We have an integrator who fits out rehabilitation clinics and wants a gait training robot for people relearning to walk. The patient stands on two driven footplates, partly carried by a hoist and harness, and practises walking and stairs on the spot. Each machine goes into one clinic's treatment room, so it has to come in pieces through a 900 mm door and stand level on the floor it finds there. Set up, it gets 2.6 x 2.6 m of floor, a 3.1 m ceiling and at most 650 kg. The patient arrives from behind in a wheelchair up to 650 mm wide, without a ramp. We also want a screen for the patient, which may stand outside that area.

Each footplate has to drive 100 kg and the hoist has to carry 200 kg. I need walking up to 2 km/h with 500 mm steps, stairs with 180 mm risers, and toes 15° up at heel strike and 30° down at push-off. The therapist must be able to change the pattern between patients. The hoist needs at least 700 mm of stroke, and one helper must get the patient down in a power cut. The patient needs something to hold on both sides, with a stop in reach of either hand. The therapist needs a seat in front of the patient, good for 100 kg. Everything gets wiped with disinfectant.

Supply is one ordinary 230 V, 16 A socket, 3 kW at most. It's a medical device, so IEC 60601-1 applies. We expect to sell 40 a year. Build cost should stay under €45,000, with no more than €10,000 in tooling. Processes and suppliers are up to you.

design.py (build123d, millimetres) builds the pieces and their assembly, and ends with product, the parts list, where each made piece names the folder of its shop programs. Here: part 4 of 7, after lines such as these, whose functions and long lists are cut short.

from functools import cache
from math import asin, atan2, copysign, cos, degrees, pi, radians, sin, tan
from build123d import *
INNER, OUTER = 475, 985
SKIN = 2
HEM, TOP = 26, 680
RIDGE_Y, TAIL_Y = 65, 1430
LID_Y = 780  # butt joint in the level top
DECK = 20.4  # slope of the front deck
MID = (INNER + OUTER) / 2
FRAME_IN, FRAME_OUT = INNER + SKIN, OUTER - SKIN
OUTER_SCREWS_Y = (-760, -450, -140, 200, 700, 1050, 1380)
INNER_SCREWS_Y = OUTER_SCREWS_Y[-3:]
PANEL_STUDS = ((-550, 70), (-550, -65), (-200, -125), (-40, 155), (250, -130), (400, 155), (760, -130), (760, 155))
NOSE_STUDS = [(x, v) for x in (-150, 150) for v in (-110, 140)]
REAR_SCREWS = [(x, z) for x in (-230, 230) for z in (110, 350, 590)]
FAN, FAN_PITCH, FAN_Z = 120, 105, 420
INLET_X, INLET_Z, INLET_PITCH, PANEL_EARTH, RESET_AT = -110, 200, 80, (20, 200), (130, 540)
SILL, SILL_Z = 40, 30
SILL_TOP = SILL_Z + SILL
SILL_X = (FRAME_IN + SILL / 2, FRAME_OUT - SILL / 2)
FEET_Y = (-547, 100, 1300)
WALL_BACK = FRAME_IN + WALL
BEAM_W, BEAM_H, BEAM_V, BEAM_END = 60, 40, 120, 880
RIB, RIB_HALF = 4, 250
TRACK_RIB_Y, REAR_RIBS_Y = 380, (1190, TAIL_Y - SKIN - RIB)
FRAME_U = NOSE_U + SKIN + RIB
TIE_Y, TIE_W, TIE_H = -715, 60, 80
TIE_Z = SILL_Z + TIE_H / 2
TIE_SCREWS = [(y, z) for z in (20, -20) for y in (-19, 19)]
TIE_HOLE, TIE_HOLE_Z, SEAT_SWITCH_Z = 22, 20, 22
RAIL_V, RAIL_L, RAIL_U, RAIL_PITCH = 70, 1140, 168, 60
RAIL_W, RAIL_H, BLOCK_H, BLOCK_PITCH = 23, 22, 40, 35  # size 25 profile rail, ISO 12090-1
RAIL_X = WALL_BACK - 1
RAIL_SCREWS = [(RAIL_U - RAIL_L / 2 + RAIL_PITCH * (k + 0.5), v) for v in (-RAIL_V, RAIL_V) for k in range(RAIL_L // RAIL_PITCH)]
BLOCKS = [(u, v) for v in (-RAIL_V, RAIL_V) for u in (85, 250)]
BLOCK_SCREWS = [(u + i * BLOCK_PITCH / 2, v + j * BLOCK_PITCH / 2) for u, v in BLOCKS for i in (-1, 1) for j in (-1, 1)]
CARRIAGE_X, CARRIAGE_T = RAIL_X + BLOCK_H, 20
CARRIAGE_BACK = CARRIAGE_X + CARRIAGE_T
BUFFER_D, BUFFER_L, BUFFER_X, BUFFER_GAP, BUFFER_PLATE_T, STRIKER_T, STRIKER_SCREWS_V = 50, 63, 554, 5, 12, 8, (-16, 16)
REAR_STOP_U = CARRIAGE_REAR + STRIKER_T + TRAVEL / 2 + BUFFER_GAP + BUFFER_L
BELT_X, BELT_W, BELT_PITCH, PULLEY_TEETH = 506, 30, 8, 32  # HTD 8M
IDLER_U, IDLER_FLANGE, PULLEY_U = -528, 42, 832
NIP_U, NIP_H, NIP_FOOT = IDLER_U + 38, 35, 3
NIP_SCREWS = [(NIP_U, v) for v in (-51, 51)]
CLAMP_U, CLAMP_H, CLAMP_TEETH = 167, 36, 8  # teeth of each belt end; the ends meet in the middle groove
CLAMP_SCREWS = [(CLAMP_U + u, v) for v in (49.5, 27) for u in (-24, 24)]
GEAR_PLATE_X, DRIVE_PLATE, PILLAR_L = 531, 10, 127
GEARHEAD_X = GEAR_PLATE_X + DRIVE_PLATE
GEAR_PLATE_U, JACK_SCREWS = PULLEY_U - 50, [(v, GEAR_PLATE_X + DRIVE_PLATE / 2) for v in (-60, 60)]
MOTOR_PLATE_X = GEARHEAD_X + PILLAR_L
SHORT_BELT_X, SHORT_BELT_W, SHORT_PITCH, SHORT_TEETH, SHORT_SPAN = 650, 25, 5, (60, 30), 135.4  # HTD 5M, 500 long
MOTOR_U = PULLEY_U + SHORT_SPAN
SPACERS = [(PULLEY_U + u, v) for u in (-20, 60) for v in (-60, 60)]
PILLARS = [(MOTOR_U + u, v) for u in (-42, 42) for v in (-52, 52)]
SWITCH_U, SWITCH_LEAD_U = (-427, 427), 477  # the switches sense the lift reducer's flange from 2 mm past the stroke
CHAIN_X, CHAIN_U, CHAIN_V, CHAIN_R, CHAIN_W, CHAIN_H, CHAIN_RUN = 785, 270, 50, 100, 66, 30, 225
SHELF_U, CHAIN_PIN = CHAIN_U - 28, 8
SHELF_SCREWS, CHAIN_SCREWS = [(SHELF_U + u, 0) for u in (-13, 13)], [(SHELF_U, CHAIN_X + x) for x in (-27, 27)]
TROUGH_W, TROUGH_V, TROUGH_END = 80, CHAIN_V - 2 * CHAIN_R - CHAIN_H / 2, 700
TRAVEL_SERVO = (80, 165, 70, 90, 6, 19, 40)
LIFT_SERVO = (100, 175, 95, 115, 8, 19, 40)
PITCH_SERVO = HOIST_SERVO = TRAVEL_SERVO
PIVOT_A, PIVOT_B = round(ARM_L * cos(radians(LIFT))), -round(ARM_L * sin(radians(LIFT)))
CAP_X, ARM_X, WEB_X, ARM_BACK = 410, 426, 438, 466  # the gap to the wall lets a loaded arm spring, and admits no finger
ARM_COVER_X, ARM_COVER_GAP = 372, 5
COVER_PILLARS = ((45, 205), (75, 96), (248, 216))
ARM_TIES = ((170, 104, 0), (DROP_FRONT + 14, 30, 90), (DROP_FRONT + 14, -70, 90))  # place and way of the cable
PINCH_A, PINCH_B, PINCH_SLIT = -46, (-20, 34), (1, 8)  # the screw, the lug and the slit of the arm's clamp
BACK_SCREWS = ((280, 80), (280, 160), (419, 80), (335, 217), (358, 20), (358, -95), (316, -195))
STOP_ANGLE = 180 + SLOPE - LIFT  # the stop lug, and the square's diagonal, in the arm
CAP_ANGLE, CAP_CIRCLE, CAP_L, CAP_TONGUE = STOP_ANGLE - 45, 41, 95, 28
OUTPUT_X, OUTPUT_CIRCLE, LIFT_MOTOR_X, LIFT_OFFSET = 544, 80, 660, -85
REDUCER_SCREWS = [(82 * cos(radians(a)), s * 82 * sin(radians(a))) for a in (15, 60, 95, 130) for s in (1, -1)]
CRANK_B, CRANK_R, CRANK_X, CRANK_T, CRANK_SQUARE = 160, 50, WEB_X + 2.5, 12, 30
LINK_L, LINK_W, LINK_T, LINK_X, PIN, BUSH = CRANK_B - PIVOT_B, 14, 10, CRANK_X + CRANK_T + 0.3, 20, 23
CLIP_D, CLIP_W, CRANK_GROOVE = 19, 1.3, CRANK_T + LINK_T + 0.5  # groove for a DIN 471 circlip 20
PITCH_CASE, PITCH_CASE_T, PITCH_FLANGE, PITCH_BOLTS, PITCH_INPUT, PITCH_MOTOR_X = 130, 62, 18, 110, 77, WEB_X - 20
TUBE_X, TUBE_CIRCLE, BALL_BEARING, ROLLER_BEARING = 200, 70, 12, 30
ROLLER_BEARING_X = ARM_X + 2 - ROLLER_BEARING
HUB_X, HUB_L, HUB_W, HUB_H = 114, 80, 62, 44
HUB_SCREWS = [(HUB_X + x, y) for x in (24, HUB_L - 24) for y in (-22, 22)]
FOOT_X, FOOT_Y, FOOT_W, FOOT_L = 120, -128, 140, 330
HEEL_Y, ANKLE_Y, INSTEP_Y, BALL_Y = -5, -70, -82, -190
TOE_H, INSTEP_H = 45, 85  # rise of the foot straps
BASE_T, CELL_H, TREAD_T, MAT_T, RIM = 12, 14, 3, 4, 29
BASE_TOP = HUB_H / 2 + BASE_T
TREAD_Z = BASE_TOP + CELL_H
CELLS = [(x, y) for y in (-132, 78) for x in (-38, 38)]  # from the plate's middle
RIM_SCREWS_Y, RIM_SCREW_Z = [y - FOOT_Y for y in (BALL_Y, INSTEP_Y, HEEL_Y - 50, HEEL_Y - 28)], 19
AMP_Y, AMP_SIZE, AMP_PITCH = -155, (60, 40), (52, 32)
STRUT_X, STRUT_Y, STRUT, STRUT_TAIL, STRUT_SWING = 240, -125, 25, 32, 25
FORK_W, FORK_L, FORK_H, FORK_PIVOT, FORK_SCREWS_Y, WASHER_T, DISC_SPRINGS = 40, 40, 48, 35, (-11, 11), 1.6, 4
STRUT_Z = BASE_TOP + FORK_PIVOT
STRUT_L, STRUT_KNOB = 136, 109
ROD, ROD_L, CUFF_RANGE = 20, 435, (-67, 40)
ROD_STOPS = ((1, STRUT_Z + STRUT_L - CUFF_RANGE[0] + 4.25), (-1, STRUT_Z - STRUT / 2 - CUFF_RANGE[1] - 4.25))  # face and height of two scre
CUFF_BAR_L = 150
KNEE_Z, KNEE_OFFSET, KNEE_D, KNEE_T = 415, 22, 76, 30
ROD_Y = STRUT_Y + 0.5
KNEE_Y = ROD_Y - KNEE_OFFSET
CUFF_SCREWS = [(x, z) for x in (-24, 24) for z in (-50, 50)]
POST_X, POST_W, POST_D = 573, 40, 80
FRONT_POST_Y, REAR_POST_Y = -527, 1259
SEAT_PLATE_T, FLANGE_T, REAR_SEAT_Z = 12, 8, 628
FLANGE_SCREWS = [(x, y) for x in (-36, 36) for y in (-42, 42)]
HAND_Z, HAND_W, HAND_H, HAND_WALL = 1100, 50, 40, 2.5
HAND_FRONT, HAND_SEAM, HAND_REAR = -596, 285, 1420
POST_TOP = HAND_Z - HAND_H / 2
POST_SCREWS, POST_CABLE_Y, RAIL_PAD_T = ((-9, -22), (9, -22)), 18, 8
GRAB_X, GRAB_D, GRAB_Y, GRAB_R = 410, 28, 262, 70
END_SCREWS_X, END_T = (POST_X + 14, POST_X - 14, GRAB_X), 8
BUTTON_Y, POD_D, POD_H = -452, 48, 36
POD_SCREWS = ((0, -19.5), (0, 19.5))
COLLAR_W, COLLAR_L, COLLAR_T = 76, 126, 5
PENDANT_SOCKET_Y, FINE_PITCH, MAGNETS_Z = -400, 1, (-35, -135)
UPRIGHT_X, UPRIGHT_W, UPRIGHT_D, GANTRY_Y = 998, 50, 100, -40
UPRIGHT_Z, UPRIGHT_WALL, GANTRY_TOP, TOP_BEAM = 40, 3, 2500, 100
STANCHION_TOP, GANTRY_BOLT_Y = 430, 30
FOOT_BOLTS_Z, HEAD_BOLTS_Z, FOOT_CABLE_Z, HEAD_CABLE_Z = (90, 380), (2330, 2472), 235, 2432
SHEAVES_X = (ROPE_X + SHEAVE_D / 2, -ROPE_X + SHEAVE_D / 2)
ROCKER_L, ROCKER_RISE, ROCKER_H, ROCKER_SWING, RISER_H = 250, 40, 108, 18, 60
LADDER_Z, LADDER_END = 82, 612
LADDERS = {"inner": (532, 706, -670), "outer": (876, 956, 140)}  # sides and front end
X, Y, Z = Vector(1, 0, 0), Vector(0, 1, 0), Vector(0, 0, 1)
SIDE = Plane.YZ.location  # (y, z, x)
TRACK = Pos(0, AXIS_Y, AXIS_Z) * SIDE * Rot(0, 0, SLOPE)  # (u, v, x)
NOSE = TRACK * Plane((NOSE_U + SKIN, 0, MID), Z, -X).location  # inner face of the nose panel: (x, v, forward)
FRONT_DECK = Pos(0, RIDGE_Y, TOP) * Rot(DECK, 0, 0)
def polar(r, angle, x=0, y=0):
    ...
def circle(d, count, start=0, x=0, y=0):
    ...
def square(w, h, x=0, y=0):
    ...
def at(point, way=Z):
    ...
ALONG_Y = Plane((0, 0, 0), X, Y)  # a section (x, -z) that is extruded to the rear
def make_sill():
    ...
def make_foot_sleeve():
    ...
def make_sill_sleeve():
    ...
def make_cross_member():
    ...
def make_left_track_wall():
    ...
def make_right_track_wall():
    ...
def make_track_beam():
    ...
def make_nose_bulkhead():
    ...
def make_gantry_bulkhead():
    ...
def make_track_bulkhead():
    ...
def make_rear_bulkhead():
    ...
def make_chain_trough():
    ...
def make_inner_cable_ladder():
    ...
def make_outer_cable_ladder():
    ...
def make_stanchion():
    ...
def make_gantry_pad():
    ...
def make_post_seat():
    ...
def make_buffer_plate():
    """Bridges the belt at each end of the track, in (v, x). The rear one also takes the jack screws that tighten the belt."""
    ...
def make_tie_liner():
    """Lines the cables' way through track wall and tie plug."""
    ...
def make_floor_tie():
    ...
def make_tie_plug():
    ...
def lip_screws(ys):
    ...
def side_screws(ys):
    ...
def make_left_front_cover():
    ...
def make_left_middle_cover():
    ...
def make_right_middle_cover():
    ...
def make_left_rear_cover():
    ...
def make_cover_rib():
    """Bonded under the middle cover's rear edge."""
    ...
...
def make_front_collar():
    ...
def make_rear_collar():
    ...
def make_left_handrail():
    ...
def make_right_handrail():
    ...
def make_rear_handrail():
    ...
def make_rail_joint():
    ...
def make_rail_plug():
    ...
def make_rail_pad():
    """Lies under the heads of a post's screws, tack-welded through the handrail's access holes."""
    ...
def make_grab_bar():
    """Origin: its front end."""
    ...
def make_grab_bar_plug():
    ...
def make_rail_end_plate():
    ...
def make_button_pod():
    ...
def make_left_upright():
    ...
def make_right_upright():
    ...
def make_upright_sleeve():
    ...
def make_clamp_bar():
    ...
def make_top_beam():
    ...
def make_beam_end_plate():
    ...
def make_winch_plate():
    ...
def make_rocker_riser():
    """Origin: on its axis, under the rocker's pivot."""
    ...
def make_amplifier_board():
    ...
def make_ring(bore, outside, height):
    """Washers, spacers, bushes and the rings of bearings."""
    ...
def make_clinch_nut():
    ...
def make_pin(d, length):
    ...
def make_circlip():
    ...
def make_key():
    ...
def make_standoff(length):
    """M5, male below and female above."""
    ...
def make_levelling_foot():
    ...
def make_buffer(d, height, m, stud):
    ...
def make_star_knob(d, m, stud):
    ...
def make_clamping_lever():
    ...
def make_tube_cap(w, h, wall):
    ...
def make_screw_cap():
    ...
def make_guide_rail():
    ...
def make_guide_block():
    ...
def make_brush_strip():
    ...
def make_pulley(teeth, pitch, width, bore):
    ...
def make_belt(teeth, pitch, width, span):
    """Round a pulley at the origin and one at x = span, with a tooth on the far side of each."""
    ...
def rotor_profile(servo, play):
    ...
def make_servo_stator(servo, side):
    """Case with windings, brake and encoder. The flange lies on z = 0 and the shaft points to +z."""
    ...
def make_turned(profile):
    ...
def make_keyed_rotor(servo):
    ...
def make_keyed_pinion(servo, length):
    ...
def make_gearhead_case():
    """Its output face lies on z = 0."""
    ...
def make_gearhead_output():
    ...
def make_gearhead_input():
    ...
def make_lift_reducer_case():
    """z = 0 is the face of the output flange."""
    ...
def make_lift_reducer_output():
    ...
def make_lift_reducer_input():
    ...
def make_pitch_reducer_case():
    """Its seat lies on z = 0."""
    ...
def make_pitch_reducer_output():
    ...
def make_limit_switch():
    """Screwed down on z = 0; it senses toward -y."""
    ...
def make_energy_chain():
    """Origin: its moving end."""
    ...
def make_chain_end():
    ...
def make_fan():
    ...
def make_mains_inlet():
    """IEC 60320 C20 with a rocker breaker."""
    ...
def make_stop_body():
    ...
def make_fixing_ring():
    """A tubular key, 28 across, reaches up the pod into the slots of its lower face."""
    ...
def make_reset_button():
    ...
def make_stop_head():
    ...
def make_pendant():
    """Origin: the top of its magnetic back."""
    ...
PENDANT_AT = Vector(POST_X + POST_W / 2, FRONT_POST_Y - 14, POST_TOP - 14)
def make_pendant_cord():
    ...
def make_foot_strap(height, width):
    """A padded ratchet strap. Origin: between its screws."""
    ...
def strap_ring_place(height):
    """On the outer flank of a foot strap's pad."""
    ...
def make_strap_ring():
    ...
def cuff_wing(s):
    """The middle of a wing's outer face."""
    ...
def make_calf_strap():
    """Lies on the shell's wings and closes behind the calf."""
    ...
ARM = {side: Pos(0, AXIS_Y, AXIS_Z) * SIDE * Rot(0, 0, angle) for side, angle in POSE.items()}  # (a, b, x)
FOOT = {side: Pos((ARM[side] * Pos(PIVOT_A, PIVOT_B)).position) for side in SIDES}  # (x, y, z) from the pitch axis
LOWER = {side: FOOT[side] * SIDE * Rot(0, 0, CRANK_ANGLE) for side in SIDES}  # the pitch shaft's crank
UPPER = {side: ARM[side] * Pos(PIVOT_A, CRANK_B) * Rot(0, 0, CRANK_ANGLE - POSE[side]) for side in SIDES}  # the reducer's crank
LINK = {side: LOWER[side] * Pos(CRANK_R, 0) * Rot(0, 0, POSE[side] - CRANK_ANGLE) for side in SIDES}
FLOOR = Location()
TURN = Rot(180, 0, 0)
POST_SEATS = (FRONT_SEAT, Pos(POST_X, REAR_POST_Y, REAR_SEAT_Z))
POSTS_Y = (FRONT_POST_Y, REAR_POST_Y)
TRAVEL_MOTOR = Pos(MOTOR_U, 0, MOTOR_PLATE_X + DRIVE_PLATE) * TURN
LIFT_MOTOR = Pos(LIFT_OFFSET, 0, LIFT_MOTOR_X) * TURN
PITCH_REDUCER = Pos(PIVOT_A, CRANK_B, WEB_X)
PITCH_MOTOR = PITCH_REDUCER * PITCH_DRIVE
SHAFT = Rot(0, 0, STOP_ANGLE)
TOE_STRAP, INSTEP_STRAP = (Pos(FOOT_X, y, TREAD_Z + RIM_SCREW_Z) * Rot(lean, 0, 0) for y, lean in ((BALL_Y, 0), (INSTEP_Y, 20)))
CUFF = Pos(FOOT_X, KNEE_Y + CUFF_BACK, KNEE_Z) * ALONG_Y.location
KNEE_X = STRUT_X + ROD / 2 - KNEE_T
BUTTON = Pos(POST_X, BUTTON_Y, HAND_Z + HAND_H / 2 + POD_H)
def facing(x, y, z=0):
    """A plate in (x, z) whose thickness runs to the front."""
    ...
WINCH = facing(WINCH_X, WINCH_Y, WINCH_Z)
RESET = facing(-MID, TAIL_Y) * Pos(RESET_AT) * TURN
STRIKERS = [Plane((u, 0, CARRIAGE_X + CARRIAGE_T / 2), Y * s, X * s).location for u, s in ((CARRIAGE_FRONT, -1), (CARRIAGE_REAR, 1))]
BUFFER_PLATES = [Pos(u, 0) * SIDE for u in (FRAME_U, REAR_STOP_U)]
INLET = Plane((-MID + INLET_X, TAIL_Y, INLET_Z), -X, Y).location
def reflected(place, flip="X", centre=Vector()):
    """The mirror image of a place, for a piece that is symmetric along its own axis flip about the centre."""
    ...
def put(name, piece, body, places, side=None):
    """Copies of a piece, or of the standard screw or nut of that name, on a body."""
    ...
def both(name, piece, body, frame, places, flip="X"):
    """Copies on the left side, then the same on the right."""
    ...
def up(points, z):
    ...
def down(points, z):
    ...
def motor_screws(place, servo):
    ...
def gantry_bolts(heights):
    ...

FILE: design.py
ARM_MOUNTS = [Plane((a, b, ARM_X), polar(1, way), -Z).location for a, b, way in ARM_TIES]

if __name__ == "__main__":
    assembly = Compound(children=[
        *both("Sill", make_sill(), "frame", FLOOR, [Pos(x, 0, SILL_Z + SILL / 2) for x in SILL_X]),  # Sill
        *both("Foot sleeve", make_foot_sleeve(), "frame", FLOOR, [Pos(x, y, SILL_Z) for x in SILL_X for y in FEET_Y]),  # Foot sleeve
        *both("Sill sleeve", make_sill_sleeve(), "frame", SIDE * Pos(TIE_Y, TIE_Z), up(TIE_SCREWS[2:], FRAME_IN)),  # Sill sleeve
        *both("Levelling foot", make_levelling_foot(), "frame", FLOOR, [Pos(x, y, 0) for x in SILL_X for y in FEET_Y]),  # Levelling foot
        *both("Foot lock nut", "ISO4032 M12", "frame", FLOOR, [Pos(x, y, SILL_TOP) for x in SILL_X for y in FEET_Y]),  # Foot lock nut
        *both("Cross member", make_cross_member(), "frame", FLOOR, [Pos(MID, GANTRY_Y, SILL_Z + SILL / 2)]),  # Cross member
        *put("Left track wall", make_left_track_wall(), "frame", [TRACK * Pos(0, 0, FRAME_IN)], "left"),  # Left track wall
        *put("Right track wall", make_right_track_wall(), "frame", [reflected(TRACK * Pos(0, 0, FRAME_IN))], "right"),  # Right track wall
        *both("Track beam", make_track_beam(), "frame", TRACK, [Pos(0, BEAM_V, WALL_BACK + BEAM_W / 2)], "Y"),  # Track beam
        *both("Nose bulkhead", make_nose_bulkhead(), "frame", NOSE, [Pos(0, 0, -RIB)], "Z"),  # Nose bulkhead
        *both("Gantry bulkhead", make_gantry_bulkhead(), "frame", FLOOR, [facing(MID, GANTRY_Y - UPRIGHT_D / 2)], "Z"),  # Gantry bulkhead
        *both("Track bulkhead", make_track_bulkhead(), "frame", FLOOR, [facing(MID, TRACK_RIB_Y + RIB)], "Z"),  # Track bulkhead
        *both("Rear bulkhead", make_rear_bulkhead(), "frame", FLOOR, [facing(MID, y + RIB) for y in REAR_RIBS_Y]),  # Rear bulkhead
        *both("Chain trough", make_chain_trough(), "frame", TRACK, [Pos(0, TROUGH_V - 3, CHAIN_X) * ALONG_Y.location], "Y"),  # Chain trough
        *both("Inner cable ladder", make_inner_cable_ladder(), "frame", FLOOR, [Pos(sum(LADDERS["inner"][:2]) / 2, 0, LADDER_Z - SKIN)]),  # Inner cable ladder
        *both("Outer cable ladder", make_outer_cable_ladder(), "frame", FLOOR, [Pos(sum(LADDERS["outer"][:2]) / 2, 0, LADDER_Z - SKIN)]),  # Outer cable ladder
        *both("Stanchion", make_stanchion(), "frame", FLOOR, [Pos(FRAME_OUT - UPRIGHT_W / 2, GANTRY_Y, SILL_TOP)]),  # Stanchion
        *both("Gantry pad", make_gantry_pad(), "frame", SIDE, [Pos(GANTRY_Y, 0, FRAME_OUT)]),  # Gantry pad
        *both("Post seat", make_post_seat(), "frame", FLOOR, POST_SEATS, "Z"),  # Post seat
        *both("Buffer plate", make_buffer_plate(), "frame", TRACK, BUFFER_PLATES, "Z"),  # Buffer plate
        *put("Floor tie", make_floor_tie(), "frame", [Pos(0, TIE_Y, TIE_Z)]),  # Floor tie
        *both("Tie plug", make_tie_plug(), "frame", SIDE, [Pos(TIE_Y, TIE_Z, FRAME_IN - 12)]),  # Tie plug
        *both("Upper tie screw", "ISO4762 M8x25", "frame", SIDE * Pos(TIE_Y, TIE_Z), up(TIE_SCREWS[:2], WALL_BACK)),  # Upper tie screw
        *both("Lower tie screw", "ISO4762 M8x55", "frame", SIDE * Pos(TIE_Y, TIE_Z), up(TIE_SCREWS[2:], FRAME_IN + SILL)),  # Lower tie screw
        *both("Tie liner", make_tie_liner(), "frame", SIDE, [Pos(TIE_Y, TIE_Z + TIE_HOLE_Z, WALL_BACK)]),  # Tie liner
        *put("Seat switch", make_pin(12, 30), "frame", [at((0, TIE_Y + TIE_W / 2, TIE_Z + SEAT_SWITCH_Z), -Y)]),  # Seat switch
        *both("Guide rail", make_guide_rail(), "frame", TRACK, [Pos(RAIL_U, v, RAIL_X) for v in (-RAIL_V, RAIL_V)]),  # Guide rail
        *both("Rail screw", "ISO4762 M6x20", "frame", TRACK, up(RAIL_SCREWS, RAIL_X + RAIL_H - 9)),  # Rail screw
        *both("Guide block", make_guide_block(), "carriage", TRACK, up(BLOCKS, RAIL_X)),  # Guide block
        *both("Brush strip", make_brush_strip(), "frame", TRACK, [Pos(0, 0, FRAME_IN + 4) * Rot(0, 0, a) for a in (0, 180)]),  # Brush strip
        *both("Idler stud", make_idler_stud(), "frame", TRACK, [Pos(IDLER_U, 0, WALL_BACK)]),  # Idler stud
        *both("Idler screw", "ISO10642 M10x25", "frame", TRACK, down([(IDLER_U, 0)], FRAME_IN)),  # Idler screw
        *both("Idler bearing inner ring", make_ring(20, 27, 12), "frame", TRACK, [Pos(IDLER_U, 0, BELT_X + x) for x in (-15.5, 3.5)]),  # Idler bearing inner ring
        *both("Idler bearing outer ring", make_ring(27.1, 42, 12), "idler", TRACK, [Pos(IDLER_U, 0, BELT_X + x) for x in (-15.5, 3.5)]),  # Idler bearing outer ring
        *both("Idler", make_idler(), "idler", TRACK, [Pos(IDLER_U, 0, BELT_X)]),  # Idler
        *both("Idler circlip", make_circlip(), "frame", TRACK, [Pos(IDLER_U, 0, BELT_X + 15.55)]),  # Idler circlip
        *both("Nip guard", make_nip_guard(), "frame", TRACK, [Pos(NIP_U, 0, WALL_BACK)], "Y"),  # Nip guard
        *both("Nip guard screw", "ISO7380 M6x12", "frame", TRACK, up(NIP_SCREWS, WALL_BACK + NIP_FOOT)),  # Nip guard screw
        *both("Long belt", make_belt((PULLEY_TEETH, PULLEY_TEETH), BELT_PITCH, BELT_W, PULLEY_U - IDLER_U), "frame", TRACK, [Pos(IDLER_U, 0, BELT_X)], "Z"),  # Long belt
        *both("Drive spacer", make_drive_spacer(), "frame", TRACK, up(SPACERS, WALL_BACK)),  # Drive spacer
        *both("Gear plate", make_gear_plate(), "frame", TRACK, [Pos(0, 0, GEAR_PLATE_X)], "Y"),  # Gear plate
        *both("Gear plate washer", make_ring(8.4, 16, WASHER_T), "frame", TRACK, up(SPACERS, GEARHEAD_X)),  # Gear plate washer
        *both("Gear plate screw", "ISO4762 M8x25", "frame", TRACK, up(SPACERS, GEARHEAD_X + WASHER_T)),  # Gear plate screw
        *both("Jack screw", "ISO4017 M8x35", "frame", TRACK, [at((GEAR_PLATE_U - 35, v, x), -X) for v, x in JACK_SCREWS]),  # Jack screw
        *both("Jack nut", "ISO4032 M8", "frame", TRACK, [at((REAR_STOP_U, v, x), -X) for v, x in JACK_SCREWS]),  # Jack nut
        *both("Gearhead case", make_gearhead_case(), "frame", TRACK, [Pos(PULLEY_U, 0, GEARHEAD_X)]),  # Gearhead case
        *both("Gearhead output", make_gearhead_output(), "drive pulley", TRACK, [Pos(PULLEY_U, 0, GEARHEAD_X)]),  # Gearhead output
        *both("Gearhead input", make_gearhead_input(), "input pulley", TRACK, [Pos(PULLEY_U, 0, GEARHEAD_X)]),  # Gearhead input
        *both("Gearhead screw", "ISO4762 M6x20", "frame", TRACK, down(circle(76, 4, 45, PULLEY_U), GEAR_PLATE_X)),  # Gearhead screw
        *both("Drive pulley", make_pulley(PULLEY_TEETH, BELT_PITCH, BELT_W, 20), "drive pulley", TRACK, [Pos(PULLEY_U, 0, BELT_X)]),  # Drive pulley
        *both("Input pulley", make_pulley(SHORT_TEETH[0], SHORT_PITCH, SHORT_BELT_W, 16), "input pulley", TRACK, [Pos(PULLEY_U, 0, SHORT_BELT_X)]),  # Input pulley
        *both("Motor pulley", make_pulley(SHORT_TEETH[1], SHORT_PITCH, SHORT_BELT_W, 19), "travel rotor", TRACK, [Pos(MOTOR_U, 0, SHORT_BELT_X)]),  # Motor pulley
        *both("Short belt", make_belt(SHORT_TEETH, SHORT_PITCH, SHORT_BELT_W, SHORT_SPAN), "frame", TRACK, [Pos(PULLEY_U, 0, SHORT_BELT_X)], "Z"),  # Short belt
        *both("Drive pillar", make_drive_pillar(), "frame", TRACK, up(PILLARS, GEARHEAD_X)),  # Drive pillar
        *both("Pillar screw", "ISO4762 M8x25", "frame", TRACK, down(PILLARS, GEAR_PLATE_X)),  # Pillar screw
        *both("Motor plate", make_motor_plate(), "frame", TRACK, [Pos(MOTOR_U, 0, MOTOR_PLATE_X)]),  # Motor plate
        *both("Motor plate screw", "ISO4762 M8x25", "frame", TRACK, up(PILLARS, MOTOR_PLATE_X + DRIVE_PLATE)),  # Motor plate screw
        *both("Travel motor stator", make_servo_stator(TRAVEL_SERVO, True), "frame", TRACK, [TRAVEL_MOTOR], "Y"),  # Travel motor stator
        *both("Travel motor rotor", make_turned(rotor_profile(TRAVEL_SERVO, 0)), "travel rotor", TRACK, [TRAVEL_MOTOR]),  # Travel motor rotor
        *both("Travel motor screw", "ISO4762 M6x20", "frame", TRACK, motor_screws(TRAVEL_MOTOR, TRAVEL_SERVO)),  # Travel motor screw
        *both("Front buffer", make_buffer(BUFFER_D, BUFFER_L, 8, 10), "frame", TRACK, [at((FRAME_U + BUFFER_PLATE_T, 0, BUFFER_X), X)]),  # Front buffer
        *both("Rear buffer", make_buffer(BUFFER_D, BUFFER_L, 8, 10), "frame", TRACK, [at((REAR_STOP_U, 0, BUFFER_X), -X)]),  # Rear buffer
        *both("Limit switch", make_limit_switch(), "frame", TRACK, [Pos(u, BEAM_V, WALL_BACK + BEAM_W) for u in SWITCH_U]),  # Limit switch
        *both("Limit switch screw", "ISO4762 M4x20", "frame", TRACK, [Pos(u + k, BEAM_V, WALL_BACK + BEAM_W + 14) for u in SWITCH_U for k in (-10, 10)]),  # Limit switch screw
        *both("Carriage", make_carriage(), "carriage", TRACK, [Pos(0, 0, CARRIAGE_X)], "Y"),  # Carriage
        *both("Buffer striker", make_buffer_striker(), "carriage", TRACK, STRIKERS),  # Buffer striker
        *both("Striker screw", "ISO10642 M8x20", "carriage", TRACK, [place * Pos(v, 0, STRIKER_T) for place in STRIKERS for v in STRIKER_SCREWS_V]),  # Striker screw
        *both("Block screw", "ISO4762 M6x20", "carriage", TRACK, up(BLOCK_SCREWS, CARRIAGE_BACK - 7)),  # Block screw
        *both("Clamp back", make_clamp_back(), "carriage", TRACK, [Pos(CLAMP_U, 0, CARRIAGE_X - CLAMP_H)]),  # Clamp back
        *both("Clamp comb", make_clamp_comb(), "carriage", TRACK, [Pos(CLAMP_U, 0, CARRIAGE_X - CLAMP_H)]),  # Clamp comb
        *both("Clamp screw", "ISO4762 M6x30", "carriage", TRACK, up(CLAMP_SCREWS, CARRIAGE_BACK)),  # Clamp screw
        *both("Chain shelf", make_chain_shelf(), "carriage", TRACK, [Plane((SHELF_U, CHAIN_V - CHAIN_H / 2, CARRIAGE_BACK), X, -Y).location]),  # Chain shelf
        *both("Shelf screw", "ISO4762 M6x16", "carriage", TRACK, up(SHELF_SCREWS, CARRIAGE_BACK + 4)),  # Shelf screw
        *both("Energy chain", make_energy_chain(), "frame", TRACK, [Pos(CHAIN_U, CHAIN_V, CHAIN_X)], "Z"),  # Energy chain
        *both("Moving chain end", make_chain_end(), "carriage", TRACK, [Pos(CHAIN_U, CHAIN_V, CHAIN_X)], "Y"),  # Moving chain end
        *both("Fixed chain end", make_chain_end(), "frame", TRACK, [Pos(CHAIN_U, CHAIN_V - 2 * CHAIN_R, CHAIN_X)], "Y"),  # Fixed chain end
        *both("Moving end screw", "ISO4762 M5x35", "carriage", TRACK, [at((u, CHAIN_V + CHAIN_H / 2, x), Y) for u, x in CHAIN_SCREWS]),  # Moving end screw
        *both("Fixed end screw", "ISO4762 M5x35", "frame", TRACK, [at((u, TROUGH_V + CHAIN_H, x), Y) for u, x in CHAIN_SCREWS]),  # Fixed end screw
        *both("Lift reducer case", make_lift_reducer_case(), "carriage", TRACK, [Pos(0, 0, OUTPUT_X)], "Y"),  # Lift reducer case
        *both("Lift reducer output", make_lift_reducer_output(), "arm", ARM, [SHAFT * Pos(0, 0, OUTPUT_X)]),  # Lift reducer output
        *both("Lift reducer input", make_lift_reducer_input(), "lift rotor", TRACK, [Pos(LIFT_OFFSET, 0, OUTPUT_X)]),  # Lift reducer input
        *both("Lift reducer screw", "ISO4762 M8x40", "carriage", TRACK, up(REDUCER_SCREWS, CARRIAGE_BACK + 22)),  # Lift reducer screw
        *both("Lift motor stator", make_servo_stator(LIFT_SERVO, True), "carriage", TRACK, [LIFT_MOTOR], "Y"),  # Lift motor stator
        *both("Lift motor rotor", make_keyed_rotor(LIFT_SERVO), "lift rotor", TRACK, [LIFT_MOTOR]),  # Lift motor rotor
        *both("Lift motor screw", "ISO4762 M8x25", "carriage", TRACK, motor_screws(LIFT_MOTOR, LIFT_SERVO)),  # Lift motor screw
        *both("Lift shaft", make_lift_shaft(), "arm", ARM, [SHAFT * Pos(0, 0, ARM_X)], "Y"),  # Lift shaft
        *both("Lift shaft screw", "ISO4762 M8x25", "arm", ARM, down(circle(OUTPUT_CIRCLE, 8, STOP_ANGLE + 22.5), OUTPUT_X - 12)),  # Lift shaft screw
        *put("Left arm", make_left_arm(), "arm", [ARM["left"] * Pos(0, 0, ARM_X)], "left"),  # Left arm
        *put("Right arm", make_right_arm(), "arm", [reflected(ARM["right"] * Pos(0, 0, ARM_X))], "right"),  # Right arm
        *both("Arm clamp screw", "ISO4762 M10x50", "arm", ARM, [at((PINCH_A, PINCH_B[1], (ARM_X + ARM_BACK) / 2), Y)]),  # Arm clamp screw
        *both("Root cap", make_root_cap(), "arm", ARM, [Pos(0, 0, CAP_X) * Rot(0, 0, CAP_ANGLE)], "Y"),  # Root cap
        *both("Root cap screw", "ISO4762 M5x20", "arm", ARM, down(circle(CAP_CIRCLE, 4, STOP_ANGLE), CAP_X + 5.5)),  # Root cap screw
        *put("Left arm cover", make_left_arm_cover(), "arm", [ARM["left"] * Pos(0, 0, ARM_COVER_X)], "left"),  # Left arm cover
        *put("Right arm cover", make_right_arm_cover(), "arm", [reflected(ARM["right"] * Pos(0, 0, ARM_COVER_X))], "right"),  # Right arm cover
        *both("Cover pillar", make_standoff(ARM_X - ARM_COVER_X - SKIN), "arm", ARM, down(COVER_PILLARS, ARM_X)),  # Cover pillar
        *both("Arm cover screw", "ISO7380 M5x10", "arm", ARM, down(COVER_PILLARS, ARM_COVER_X)),  # Arm cover screw
        *put("Left link cover", make_left_link_cover(), "arm", [ARM["left"] * Pos(0, 0, ARM_BACK)], "left"),  # Left link cover
        *put("Right link cover", make_right_link_cover(), "arm", [reflected(ARM["right"] * Pos(0, 0, ARM_BACK))], "right"),  # Right link cover
        *both("Link cover screw", "ISO10642 M3x8", "arm", ARM, up(BACK_SCREWS, ARM_BACK + SKIN)),  # Link cover screw
        *both("Pitch reducer case", make_pitch_reducer_case(), "arm", ARM, [PITCH_REDUCER], "Y"),  # Pitch reducer case
        *both("Pitch reducer output", make_pitch_reducer_output(), "crank", UPPER, [Pos(0, 0, WEB_X)]),  # Pitch reducer output
        *both("Pitch reducer input", make_keyed_pinion(PITCH_SERVO, 55), "pitch rotor", ARM, [PITCH_MOTOR]),  # Pitch reducer input
        *both("Pitch reducer screw", "ISO4762 M8x30", "arm", ARM, down(square(PITCH_BOLTS, PITCH_BOLTS, PIVOT_A, CRANK_B), WEB_X - PITCH_FLANGE)),  # Pitch reducer screw
        *both("Pitch motor stator", make_servo_stator(PITCH_SERVO, False), "arm", ARM, [PITCH_MOTOR]),  # Pitch motor stator
        *both("Pitch motor rotor", make_keyed_rotor(PITCH_SERVO), "pitch rotor", ARM, [PITCH_MOTOR]),  # Pitch motor rotor
        *both("Pitch motor screw", "ISO4762 M6x20", "arm", ARM, motor_screws(PITCH_MOTOR, PITCH_SERVO)),  # Pitch motor screw
        *both("Upper crank", make_crank(), "crank", UPPER, [Pos(0, 0, CRANK_X)], "Y"),  # Upper crank
        *both("Upper crank circlip", make_circlip(), "crank", UPPER, [Pos(CRANK_R, 0, CRANK_X + CRANK_GROOVE + 0.05)]),  # Upper crank circlip
        *both("Upper crank washer", make_ring(8.4, 36, 4), "crank", UPPER, [Pos(0, 0, CRANK_X + CRANK_T)]),  # Upper crank washer
        *both("Upper crank screw", "ISO4762 M8x20", "crank", UPPER, [Pos(0, 0, CRANK_X + CRANK_T + 4)]),  # Upper crank screw
        *both("Pitch link", make_pitch_link(), "link", LINK, [Pos(0, LINK_L / 2, LINK_X)]),  # Pitch link
        *both("Link bush", make_ring(PIN + 0.04, BUSH, LINK_T), "link", LINK, [Pos(0, b, LINK_X) for b in (0, LINK_L)]),  # Link bush
        *both("Lower crank", make_crank(), "plate", LOWER, [Pos(0, 0, CRANK_X)], "Y"),  # Lower crank
        *both("Lower crank circlip", make_circlip(), "plate", LOWER, [Pos(CRANK_R, 0, CRANK_X + CRANK_GROOVE + 0.05)]),  # Lower crank circlip
        *both("Lower crank washer", make_ring(8.4, 36, 4), "plate", LOWER, [Pos(0, 0, CRANK_X + CRANK_T)]),  # Lower crank washer
        *both("Lower crank screw", "ISO4762 M8x20", "plate", LOWER, [Pos(0, 0, CRANK_X + CRANK_T + 4)]),  # Lower crank screw
        *both("Cross tube", make_cross_tube(), "arm", ARM, [Pos(PIVOT_A, PIVOT_B, TUBE_X)]),  # Cross tube
        *both("Cross tube screw", "ISO4762 M6x20", "arm", ARM, down(circle(TUBE_CIRCLE, 6, 0, PIVOT_A, PIVOT_B), ARM_X - 10)),  # Cross tube screw
        *both("Pitch bearing outer ring", make_ring(32.1, 47, BALL_BEARING), "arm", LOWER, [Pos(0, 0, TUBE_X)]),  # Pitch bearing outer ring
        *both("Pitch bearing inner ring", make_ring(25, 32, BALL_BEARING), "plate", LOWER, [Pos(0, 0, TUBE_X)]),  # Pitch bearing inner ring
        *both("Crank bearing outer ring", make_ring(33.1, 47, ROLLER_BEARING), "arm", LOWER, [Pos(0, 0, ROLLER_BEARING_X)]),  # Crank bearing outer ring
        *both("Crank bearing inner ring", make_ring(25, 33, ROLLER_BEARING), "plate", LOWER, [Pos(0, 0, ROLLER_BEARING_X)]),  # Crank bearing inner ring
        *both("Pitch shaft", make_pitch_shaft(), "plate", LOWER, [Pos(0, 0, HUB_X)], "Y"),  # Pitch shaft
        *both("Shaft spacer", make_shaft_spacer(), "plate", LOWER, [Pos(0, 0, HUB_X + HUB_L)]),  # Shaft spacer
        *both("Bearing spacer", make_bearing_spacer(), "plate", LOWER, [Pos(0, 0, TUBE_X + BALL_BEARING)]),  # Bearing spacer
        *both("Hub key", make_key(), "plate", LOWER, [Pos(0, 0, HUB_X + HUB_L / 2)], "Y"),  # Hub key
        *both("Plate hub", make_plate_hub(), "plate", LOWER, [Pos(0, 0, HUB_X)], "Z"),  # Plate hub
        *both("Hub washer", make_ring(8.4, 32, 5), "plate", LOWER, down([(0, 0)], HUB_X)),  # Hub washer
        *both("Hub end screw", "ISO4762 M8x20", "plate", LOWER, down([(0, 0)], HUB_X - 5)),  # Hub end screw
        *both("Base plate", make_base_plate(), "plate", FOOT, [Pos(0, 0, HUB_H / 2)], "Z"),  # Base plate
        *both("Base plate screw", "ISO4762 M8x25", "plate", FOOT, up(HUB_SCREWS, BASE_TOP)),  # Base plate screw
        *both("Load cell", make_ring(6, 32, CELL_H), "plate", FOOT, [Pos(FOOT_X, FOOT_Y) * p for p in up(CELLS, BASE_TOP)]),  # Load cell
        *both("Load cell screw", "ISO4762 M6x16", "plate", FOOT, [Pos(FOOT_X, FOOT_Y) * p for p in down(CELLS, HUB_H / 2)]),  # Load cell screw
        *both("Amplifier spacer", make_ring(3.2, 6, 3), "plate", FOOT, up(AMP_SCREWS, BASE_TOP)),  # Amplifier spacer
        *both("Amplifier board", make_amplifier_board(), "plate", FOOT, [Pos(FOOT_X, AMP_Y, BASE_TOP + 3) * Rot(0, 0, 90)], "Y"),  # Amplifier board
        *both("Amplifier screw", "ISO4762 M3x12", "plate", FOOT, up(AMP_SCREWS, BASE_TOP + 4.6)),  # Amplifier screw
        *both("Tread skirt", make_tread_skirt(), "plate", FOOT, [Pos(FOOT_X, FOOT_Y, BASE_TOP)], "Z"),  # Tread skirt
        *both("Tread", make_tread(), "plate", FOOT, [Pos(FOOT_X, FOOT_Y, TREAD_Z)]),  # Tread
        *both("Tread screw", "ISO7380 M6x10", "plate", FOOT, [Pos(FOOT_X, FOOT_Y) * p for p in up(CELLS, TREAD_Z + TREAD_T)]),  # Tread screw
        *both("Tread mat", make_tread_mat(), "plate", FOOT, [Pos(FOOT_X, FOOT_Y, TREAD_Z + TREAD_T)]),  # Tread mat
        *both("Rim nut", make_clinch_nut(), "plate", FOOT, [at((FOOT_X + s * (FOOT_W / 2 - TREAD_T), FOOT_Y + y, TREAD_Z + RIM_SCREW_Z), -s * X) for s in (1, -1) for y in RIM_SCREWS_Y]),  # Rim nut
        *both("Toe strap", make_foot_strap(TOE_H, 36), "plate", FOOT, [TOE_STRAP]),  # Toe strap
        *both("Toe strap ring", make_strap_ring(), "plate", FOOT, [TOE_STRAP * strap_ring_place(TOE_H)]),  # Toe strap ring
        *both("Instep strap", make_foot_strap(INSTEP_H, 52), "plate", FOOT, [INSTEP_STRAP]),  # Instep strap
        *both("Instep strap ring", make_strap_ring(), "plate", FOOT, [INSTEP_STRAP * strap_ring_place(INSTEP_H)]),  # Instep strap ring
        *both("Strap screw", "ISO7380 M5x8", "plate", FOOT, [at((FOOT_X + s * (FOOT_W / 2 + 1.5), FOOT_Y + y, TREAD_Z + RIM_SCREW_Z), s * X) for s in (1, -1) for y in RIM_SCREWS_Y[:2]]),  # Strap screw
        *both("Heel stop", make_heel_stop(), "plate", FOOT, [Pos(FOOT_X, FOOT_Y, TREAD_Z + RIM_SCREW_Z)]),  # Heel stop
        *both("Heel stop screw", "ISO7380 M5x8", "plate", FOOT, [at((FOOT_X + s * (FOOT_W / 2 + SKIN), FOOT_Y + y, TREAD_Z + RIM_SCREW_Z), s * X) for s in (1, -1) for y in RIM_SCREWS_Y[2:]]),  # Heel stop screw
        *both("Strut fork", make_strut_fork(), "plate", FOOT, [Pos(STRUT_X, ANKLE_Y, BASE_TOP)], "Y"),  # Strut fork
        *both("Fork screw", "ISO4762 M6x20", "plate", FOOT, down([(STRUT_X, ANKLE_Y + y) for y in FORK_SCREWS_Y], HUB_H / 2)),  # Fork screw
        *both("Friction washer", make_ring(8.4, 16, WASHER_T), "plate", FOOT, [at((STRUT_X + s * STRUT / 2, ANKLE_Y, STRUT_Z), s * X) for s in (1, -1)]),  # Friction washer
        *both("Strut bolt", "ISO4762 M8x50", "plate", FOOT, [at((STRUT_X + STRUT / 2 + WASHER_T, ANKLE_Y, STRUT_Z), X)]),  # Strut bolt
        *both("Disc spring stack", make_ring(8.2, 16, DISC_SPRINGS), "plate", FOOT, [at((STRUT_X - FORK_W / 2, ANKLE_Y, STRUT_Z), -X)]),  # Disc spring stack

        *both("Strut nut", "ISO7040 M8", "plate", FOOT, [at((STRUT_X - FORK_W / 2 - DISC_SPRINGS, ANKLE_Y, STRUT_Z), -X)]),  # Strut nut
        *both("Strut foot", make_strut_foot(), "strut", FOOT, [Pos(STRUT_X, ANKLE_Y, STRUT_Z)]),  # Strut foot
        *both("Strut tube", make_strut_tube(), "strut", FOOT, [Pos(STRUT_X, STRUT_Y, STRUT_Z)]),  # Strut tube
        *both("Knob boss", make_knob_boss(), "strut", FOOT, [at((STRUT_X, STRUT_Y - STRUT / 2, STRUT_Z + STRUT_KNOB), -Y)]),  # Knob boss
        *both("Strut knob", make_star_knob(50, 8, 20), "strut", FOOT, [at((STRUT_X, ROD_Y - ROD / 2 - 20, STRUT_Z + STRUT_KNOB), -Y)]),  # Strut knob
        *both("Strut rod", make_strut_rod(), "cuff", FOOT, [Pos(STRUT_X, ROD_Y, KNEE_Z)]),  # Strut rod
        *both("Rod stop screw", "ISO4762 M5x8", "cuff", FOOT, [at((STRUT_X, ROD_Y + s * ROD / 2, z), Y * s) for s, z in ROD_STOPS]),  # Rod stop screw
        *both("Knee head", make_knee_head(), "cuff", FOOT, [Pos(KNEE_X, KNEE_Y, KNEE_Z) * SIDE], "Y"),  # Knee head
        *both("Knee head screw", "ISO4762 M5x30", "cuff", FOOT, [at((STRUT_X + ROD / 2, ROD_Y, KNEE_Z + z), X) for z in (-14, 14)]),  # Knee head screw
        *both("Cuff bar", make_cuff_bar(), "cuff", FOOT, [at((KNEE_X, KNEE_Y, KNEE_Z), -X)]),  # Cuff bar
        *both("Bar end washer", make_ring(8.4, 24, 2), "cuff", FOOT, [at((KNEE_X - CUFF_BAR_L, KNEE_Y, KNEE_Z), -X)]),  # Bar end washer
        *both("Bar end screw", "ISO7380 M8x16", "cuff", FOOT, [at((KNEE_X - CUFF_BAR_L - 2, KNEE_Y, KNEE_Z), -X)]),  # Bar end screw
        *both("Clamping lever", make_clamping_lever(), "cuff", FOOT, [Pos(KNEE_X + KNEE_T, KNEE_Y, KNEE_Z) * SIDE]),  # Clamping lever
        *both("Cuff saddle", make_cuff_saddle(), "cuff", FOOT, [Pos(FOOT_X, KNEE_Y, KNEE_Z) * SIDE], "Z"),  # Cuff saddle
        *both("Saddle knob", make_star_knob(25, 6, 16), "cuff", FOOT, down([(FOOT_X, KNEE_Y)], KNEE_Z - 10.95 - 16)),  # Saddle knob
        *both("Cuff shell", make_cuff_shell(), "cuff", FOOT, [CUFF]),  # Cuff shell
        *both("Cuff nut", make_clinch_nut(), "cuff", FOOT, [CUFF * p for p in up(CUFF_SCREWS, SKIN) + [cuff_wing(s) * Pos(0, 0, -SKIN) * TURN for s in (1, -1)]]),  # Cuff nut
        *both("Cuff screw", "ISO7380 M5x10", "cuff", FOOT, [CUFF * p for p in down(CUFF_SCREWS, -6)]),  # Cuff screw
        *both("Cuff pad", make_cuff_pad(), "cuff", FOOT, [CUFF * Pos(0, 0, SKIN)]),  # Cuff pad
        *both("Calf strap", make_calf_strap(), "cuff", FOOT, [CUFF]),  # Calf strap
        *both("Calf strap screw", "ISO7380 M5x6", "cuff", FOOT, [CUFF * cuff_wing(s) * Pos(0, 0, 1.5) for s in (1, -1)]),  # Calf strap screw
        *put("Left front cover", make_left_front_cover(), "frame", [FRONT_DECK * Pos(MID, 0)], "left"),  # Left front cover
        *put("Right front cover", make_right_front_cover(), "frame", [FRONT_DECK * Pos(-MID, 0)], "right"),  # Right front cover
        *put("Left middle cover", make_left_middle_cover(), "frame", [Pos(MID, RIDGE_Y, TOP)], "left"),  # Left middle cover
        *put("Right middle cover", make_right_middle_cover(), "frame", [Pos(-MID, RIDGE_Y, TOP)], "right"),  # Right middle cover
        *put("Left rear cover", make_left_rear_cover(), "frame", [Pos(MID, RIDGE_Y, TOP)], "left"),  # Left rear cover
        *put("Right rear cover", make_right_rear_cover(), "frame", [Pos(-MID, RIDGE_Y, TOP)], "right"),  # Right rear cover
        *both("Cover rib", make_cover_rib(), "frame", FLOOR, [Pos(MID, LID_Y - 4, TOP - SKIN - 10)]),  # Cover rib
        *both("Lip nut", make_clinch_nut(), "frame", SIDE, up(lip_screws(INNER_SCREWS_Y), FRAME_IN + SKIN) + down(lip_screws(OUTER_SCREWS_Y), FRAME_OUT - SKIN)),  # Lip nut
        *both("Inner panel", make_inner_panel(), "frame", SIDE, [Pos(0, 0, INNER)], "Z"),  # Inner panel
        *both("Panel stud", make_pin(5, 20), "frame", TRACK, up(PANEL_STUDS, INNER)),  # Panel stud
        *both("Panel nut", "ISO4032 M5", "frame", TRACK, up(PANEL_STUDS, WALL_BACK)),  # Panel nut
        *both("Inner panel screw", "ISO7380 M5x10", "frame", SIDE, down(side_screws(INNER_SCREWS_Y), INNER)),  # Inner panel screw
        *both("Front outer panel", make_front_outer_panel(), "frame", SIDE, [Pos(0, 0, FRAME_OUT)], "Z"),  # Front outer panel
        *both("Rear outer panel", make_rear_outer_panel(), "frame", SIDE, [Pos(0, 0, FRAME_OUT)], "Z"),  # Rear outer panel
        *both("Outer panel screw", "ISO7380 M5x10", "frame", SIDE, up(side_screws(OUTER_SCREWS_Y), OUTER)),  # Outer panel screw
        *both("Band strip", make_band_strip(), "frame", TRACK, [Pos(0, 0, FRAME_OUT - SKIN)], "Z"),  # Band strip
        *both("Nose panel", make_nose_panel(), "frame", NOSE, [FLOOR]),  # Nose panel
        *both("Nose stud", make_pin(5, 16), "frame", NOSE, down(NOSE_STUDS, SKIN)),  # Nose stud
        *both("Nose nut", "ISO4032 M5", "frame", NOSE, down(NOSE_STUDS, -RIB)),  # Nose nut
        *put("Left rear panel", make_left_rear_panel(), "frame", [facing(MID, TAIL_Y)], "left"),  # Left rear panel
        *put("Right rear panel", make_right_rear_panel(), "frame", [facing(-MID, TAIL_Y)], "right"),  # Right rear panel
        *both("Rear panel screw", "ISO7380 M5x10", "frame", facing(MID, TAIL_Y), down(REAR_SCREWS, 0)),  # Rear panel screw
        *put("Fan", make_fan(), "frame", [facing(MID, TAIL_Y - SKIN, FAN_Z)], "left"),  # Fan
        *put("Fan", make_fan(), "frame", [facing(-MID, TAIL_Y - SKIN, FAN_Z)], "right"),  # Fan
        *both("Fan screw", "ISO7380 M4x35", "frame", facing(MID, TAIL_Y, FAN_Z), down(square(FAN_PITCH, FAN_PITCH), 0)),  # Fan screw
        *both("Fan nut", "ISO4032 M4", "frame", facing(MID, TAIL_Y, FAN_Z), up(square(FAN_PITCH, FAN_PITCH), SKIN + 25)),  # Fan nut
        *put("Mains inlet", make_mains_inlet(), "frame", [INLET]),  # Mains inlet
        *put("Inlet screw", "ISO7380 M4x10", "frame", [INLET * Pos(s * INLET_PITCH / 2, 0, 3) for s in (1, -1)]),  # Inlet screw
        *put("Inlet nut", "ISO4032 M4", "frame", [INLET * Pos(s * INLET_PITCH / 2, 0, -SKIN) * TURN for s in (1, -1)]),  # Inlet nut
        *put("Panel earth stud", make_pin(5, 16), "frame", [facing(-MID, TAIL_Y) * Pos(PANEL_EARTH)]),  # Panel earth stud
        *put("Reset button", make_reset_button(), "frame", [RESET]),  # Reset button
        *put("Reset button nut", make_fixing_ring(), "frame", [RESET * Pos(0, 0, -SKIN - 6)]),  # Reset button nut
        *both("Front post", make_front_post(), "frame", FLOOR, [Pos(POST_X, FRONT_POST_Y, POST_TOP)]),  # Front post
        *both("Rear post", make_rear_post(), "frame", FLOOR, [Pos(POST_X, REAR_POST_Y, POST_TOP)]),  # Rear post
        *both("Post flange", make_post_flange(), "frame", FLOOR, [seat * Pos(0, 0, SEAT_PLATE_T) for seat in POST_SEATS]),  # Post flange
        *both("Post screw", "ISO4762 M8x16", "frame", FLOOR, [seat * p for seat in POST_SEATS for p in up(FLANGE_SCREWS, SEAT_PLATE_T + FLANGE_T)]),  # Post screw
        *both("Post plug", make_post_plug(), "frame", FLOOR, [Pos(POST_X, y, POST_TOP - 10) for y in POSTS_Y]),  # Post plug
        *both("Front collar", make_front_collar(), "frame", FRONT_DECK, [Pos(POST_X, (FRONT_POST_Y - RIDGE_Y) / cos(radians(DECK)) + COLLAR_T / 2 * tan(radians(DECK)))]),  # Front collar
        *both("Rear collar", make_rear_collar(), "frame", FLOOR, [Pos(POST_X, REAR_POST_Y, TOP)]),  # Rear collar
        *put("Left handrail", make_left_handrail(), "frame", [Pos(POST_X, 0, HAND_Z)], "left"),  # Left handrail
        *put("Right handrail", make_right_handrail(), "frame", [Pos(-POST_X, 0, HAND_Z)], "right"),  # Right handrail
        *both("Rear handrail", make_rear_handrail(), "frame", FLOOR, [Pos(POST_X, 0, HAND_Z)]),  # Rear handrail
        *both("Rail joint", make_rail_joint(), "frame", FLOOR, [facing(POST_X, HAND_SEAM + RIB, HAND_Z)]),  # Rail joint
        *both("Rail plug", make_rail_plug(), "frame", FLOOR, [facing(POST_X, HAND_FRONT + 10, HAND_Z)]),  # Rail plug
        *both("Grab bar", make_grab_bar(), "frame", FLOOR, [Pos(GRAB_X, HAND_FRONT, HAND_Z)], "Z"),  # Grab bar
        *both("Grab bar plug", make_grab_bar_plug(), "frame", FLOOR, [at((GRAB_X, HAND_FRONT, HAND_Z), Y)]),  # Grab bar plug
        *both("Rail end plate", make_rail_end_plate(), "frame", FLOOR, [facing(POST_X, HAND_FRONT, HAND_Z)], "Y"),  # Rail end plate
        *both("End plate screw", "ISO10642 M8x20", "frame", FLOOR, [facing(x, HAND_FRONT - END_T, HAND_Z) for x in END_SCREWS_X]),  # End plate screw
        *both("Rail pad", make_rail_pad(), "frame", FLOOR, [Pos(POST_X, y, POST_TOP + HAND_WALL) for y in POSTS_Y]),  # Rail pad
        *both("Handrail screw", "ISO4762 M8x20", "frame", FLOOR, [Pos(POST_X, y) * p for y in POSTS_Y for p in up(POST_SCREWS, POST_TOP + HAND_WALL + RAIL_PAD_T)]),  # Handrail screw
        *both("Screw cap", make_screw_cap(), "frame", FLOOR, [Pos(POST_X, y + POST_SCREWS[0][1], HAND_Z + HAND_H / 2) for y in POSTS_Y]),  # Screw cap
        *both("Handrail cap", make_tube_cap(HAND_W, HAND_H, HAND_WALL), "frame", FLOOR, [Pos(POST_X, HAND_REAR, HAND_Z) * ALONG_Y.location]),  # Handrail cap
        *both("Button pod", make_button_pod(), "frame", BUTTON, [Pos(0, 0, -POD_H)]),  # Button pod
        *both("Pod screw", "ISO4762 M4x12", "frame", BUTTON, down(POD_SCREWS, -POD_H - HAND_WALL)),  # Pod screw
        *both("Emergency stop body", make_stop_body(), "frame", BUTTON, [FLOOR]),  # Emergency stop body
        *both("Emergency stop button", make_stop_head(), "stop button", BUTTON, [FLOOR]),  # Emergency stop button
        *both("Emergency stop nut", make_fixing_ring(), "frame", BUTTON, [Pos(0, 0, -9)]),  # Emergency stop nut
        *put("Pendant", make_pendant(), "frame", [Pos(PENDANT_AT)]),  # Pendant
        *put("Pendant magnet", make_pin(25, 5), "frame", [at(PENDANT_AT + Z * z, X) for z in MAGNETS_Z]),  # Pendant magnet
        *put("Pendant cord", make_pendant_cord(), "frame", [FLOOR]),  # Pendant cord
        *put("Pendant socket", make_turned([(0, -8), (9, -8), (9, 0), (6, 0), (6, 6), (0, 6)]), "frame", [Pos(POST_X, PENDANT_SOCKET_Y, POST_TOP)]),  # Pendant socket
        *put("Left upright", make_left_upright(), "frame", [Pos(UPRIGHT_X + UPRIGHT_W / 2, GANTRY_Y)], "left"),  # Left upright
        *put("Right upright", make_right_upright(), "frame", [Pos(-UPRIGHT_X - UPRIGHT_W / 2, GANTRY_Y)], "right"),  # Right upright
        *both("Upright sleeve", make_upright_sleeve(), "frame", SIDE, up([(GANTRY_Y + y, z) for z in FOOT_BOLTS_Z + HEAD_BOLTS_Z for y in (-GANTRY_BOLT_Y, GANTRY_BOLT_Y)], UPRIGHT_X)),  # Upright sleeve
        *both("Upright cap", make_tube_cap(UPRIGHT_W, UPRIGHT_D, UPRIGHT_WALL), "frame", FLOOR, [Pos(UPRIGHT_X + UPRIGHT_W / 2, GANTRY_Y, GANTRY_TOP)]),  # Upright cap
        *both("Lower clamp bar", make_clamp_bar(), "frame", SIDE, [Pos(GANTRY_Y, z, UPRIGHT_X + UPRIGHT_W) for z in FOOT_BOLTS_Z]),  # Lower clamp bar
        *both("Upper clamp bar", make_clamp_bar(), "frame", SIDE, [Pos(GANTRY_Y, z, UPRIGHT_X + UPRIGHT_W) for z in HEAD_BOLTS_Z]),  # Upper clamp bar
        *both("Lower gantry bolt", "ISO4762 M12x70", "frame", FLOOR, gantry_bolts(FOOT_BOLTS_Z)),  # Lower gantry bolt
        *both("Upper gantry bolt", "ISO4762 M12x70", "frame", FLOOR, gantry_bolts(HEAD_BOLTS_Z)),  # Upper gantry bolt
        *put("Top beam", make_top_beam(), "frame", [Pos(0, GANTRY_Y, GANTRY_TOP - TOP_BEAM / 2)]),  # Top beam
        *both("Beam end plate", make_beam_end_plate(), "frame", SIDE, [Pos(GANTRY_Y, GANTRY_TOP, FRAME_OUT)]),  # Beam end plate
        *put("Winch plate", make_winch_plate(), "frame", [WINCH]),  # Winch plate
        *put("Rocker riser", make_rocker_riser(), "frame", [Pos(SHEAVES_X[1] + ROCKER_L, GANTRY_Y, GANTRY_TOP + RISER_H / 2)]),  # Rocker riser
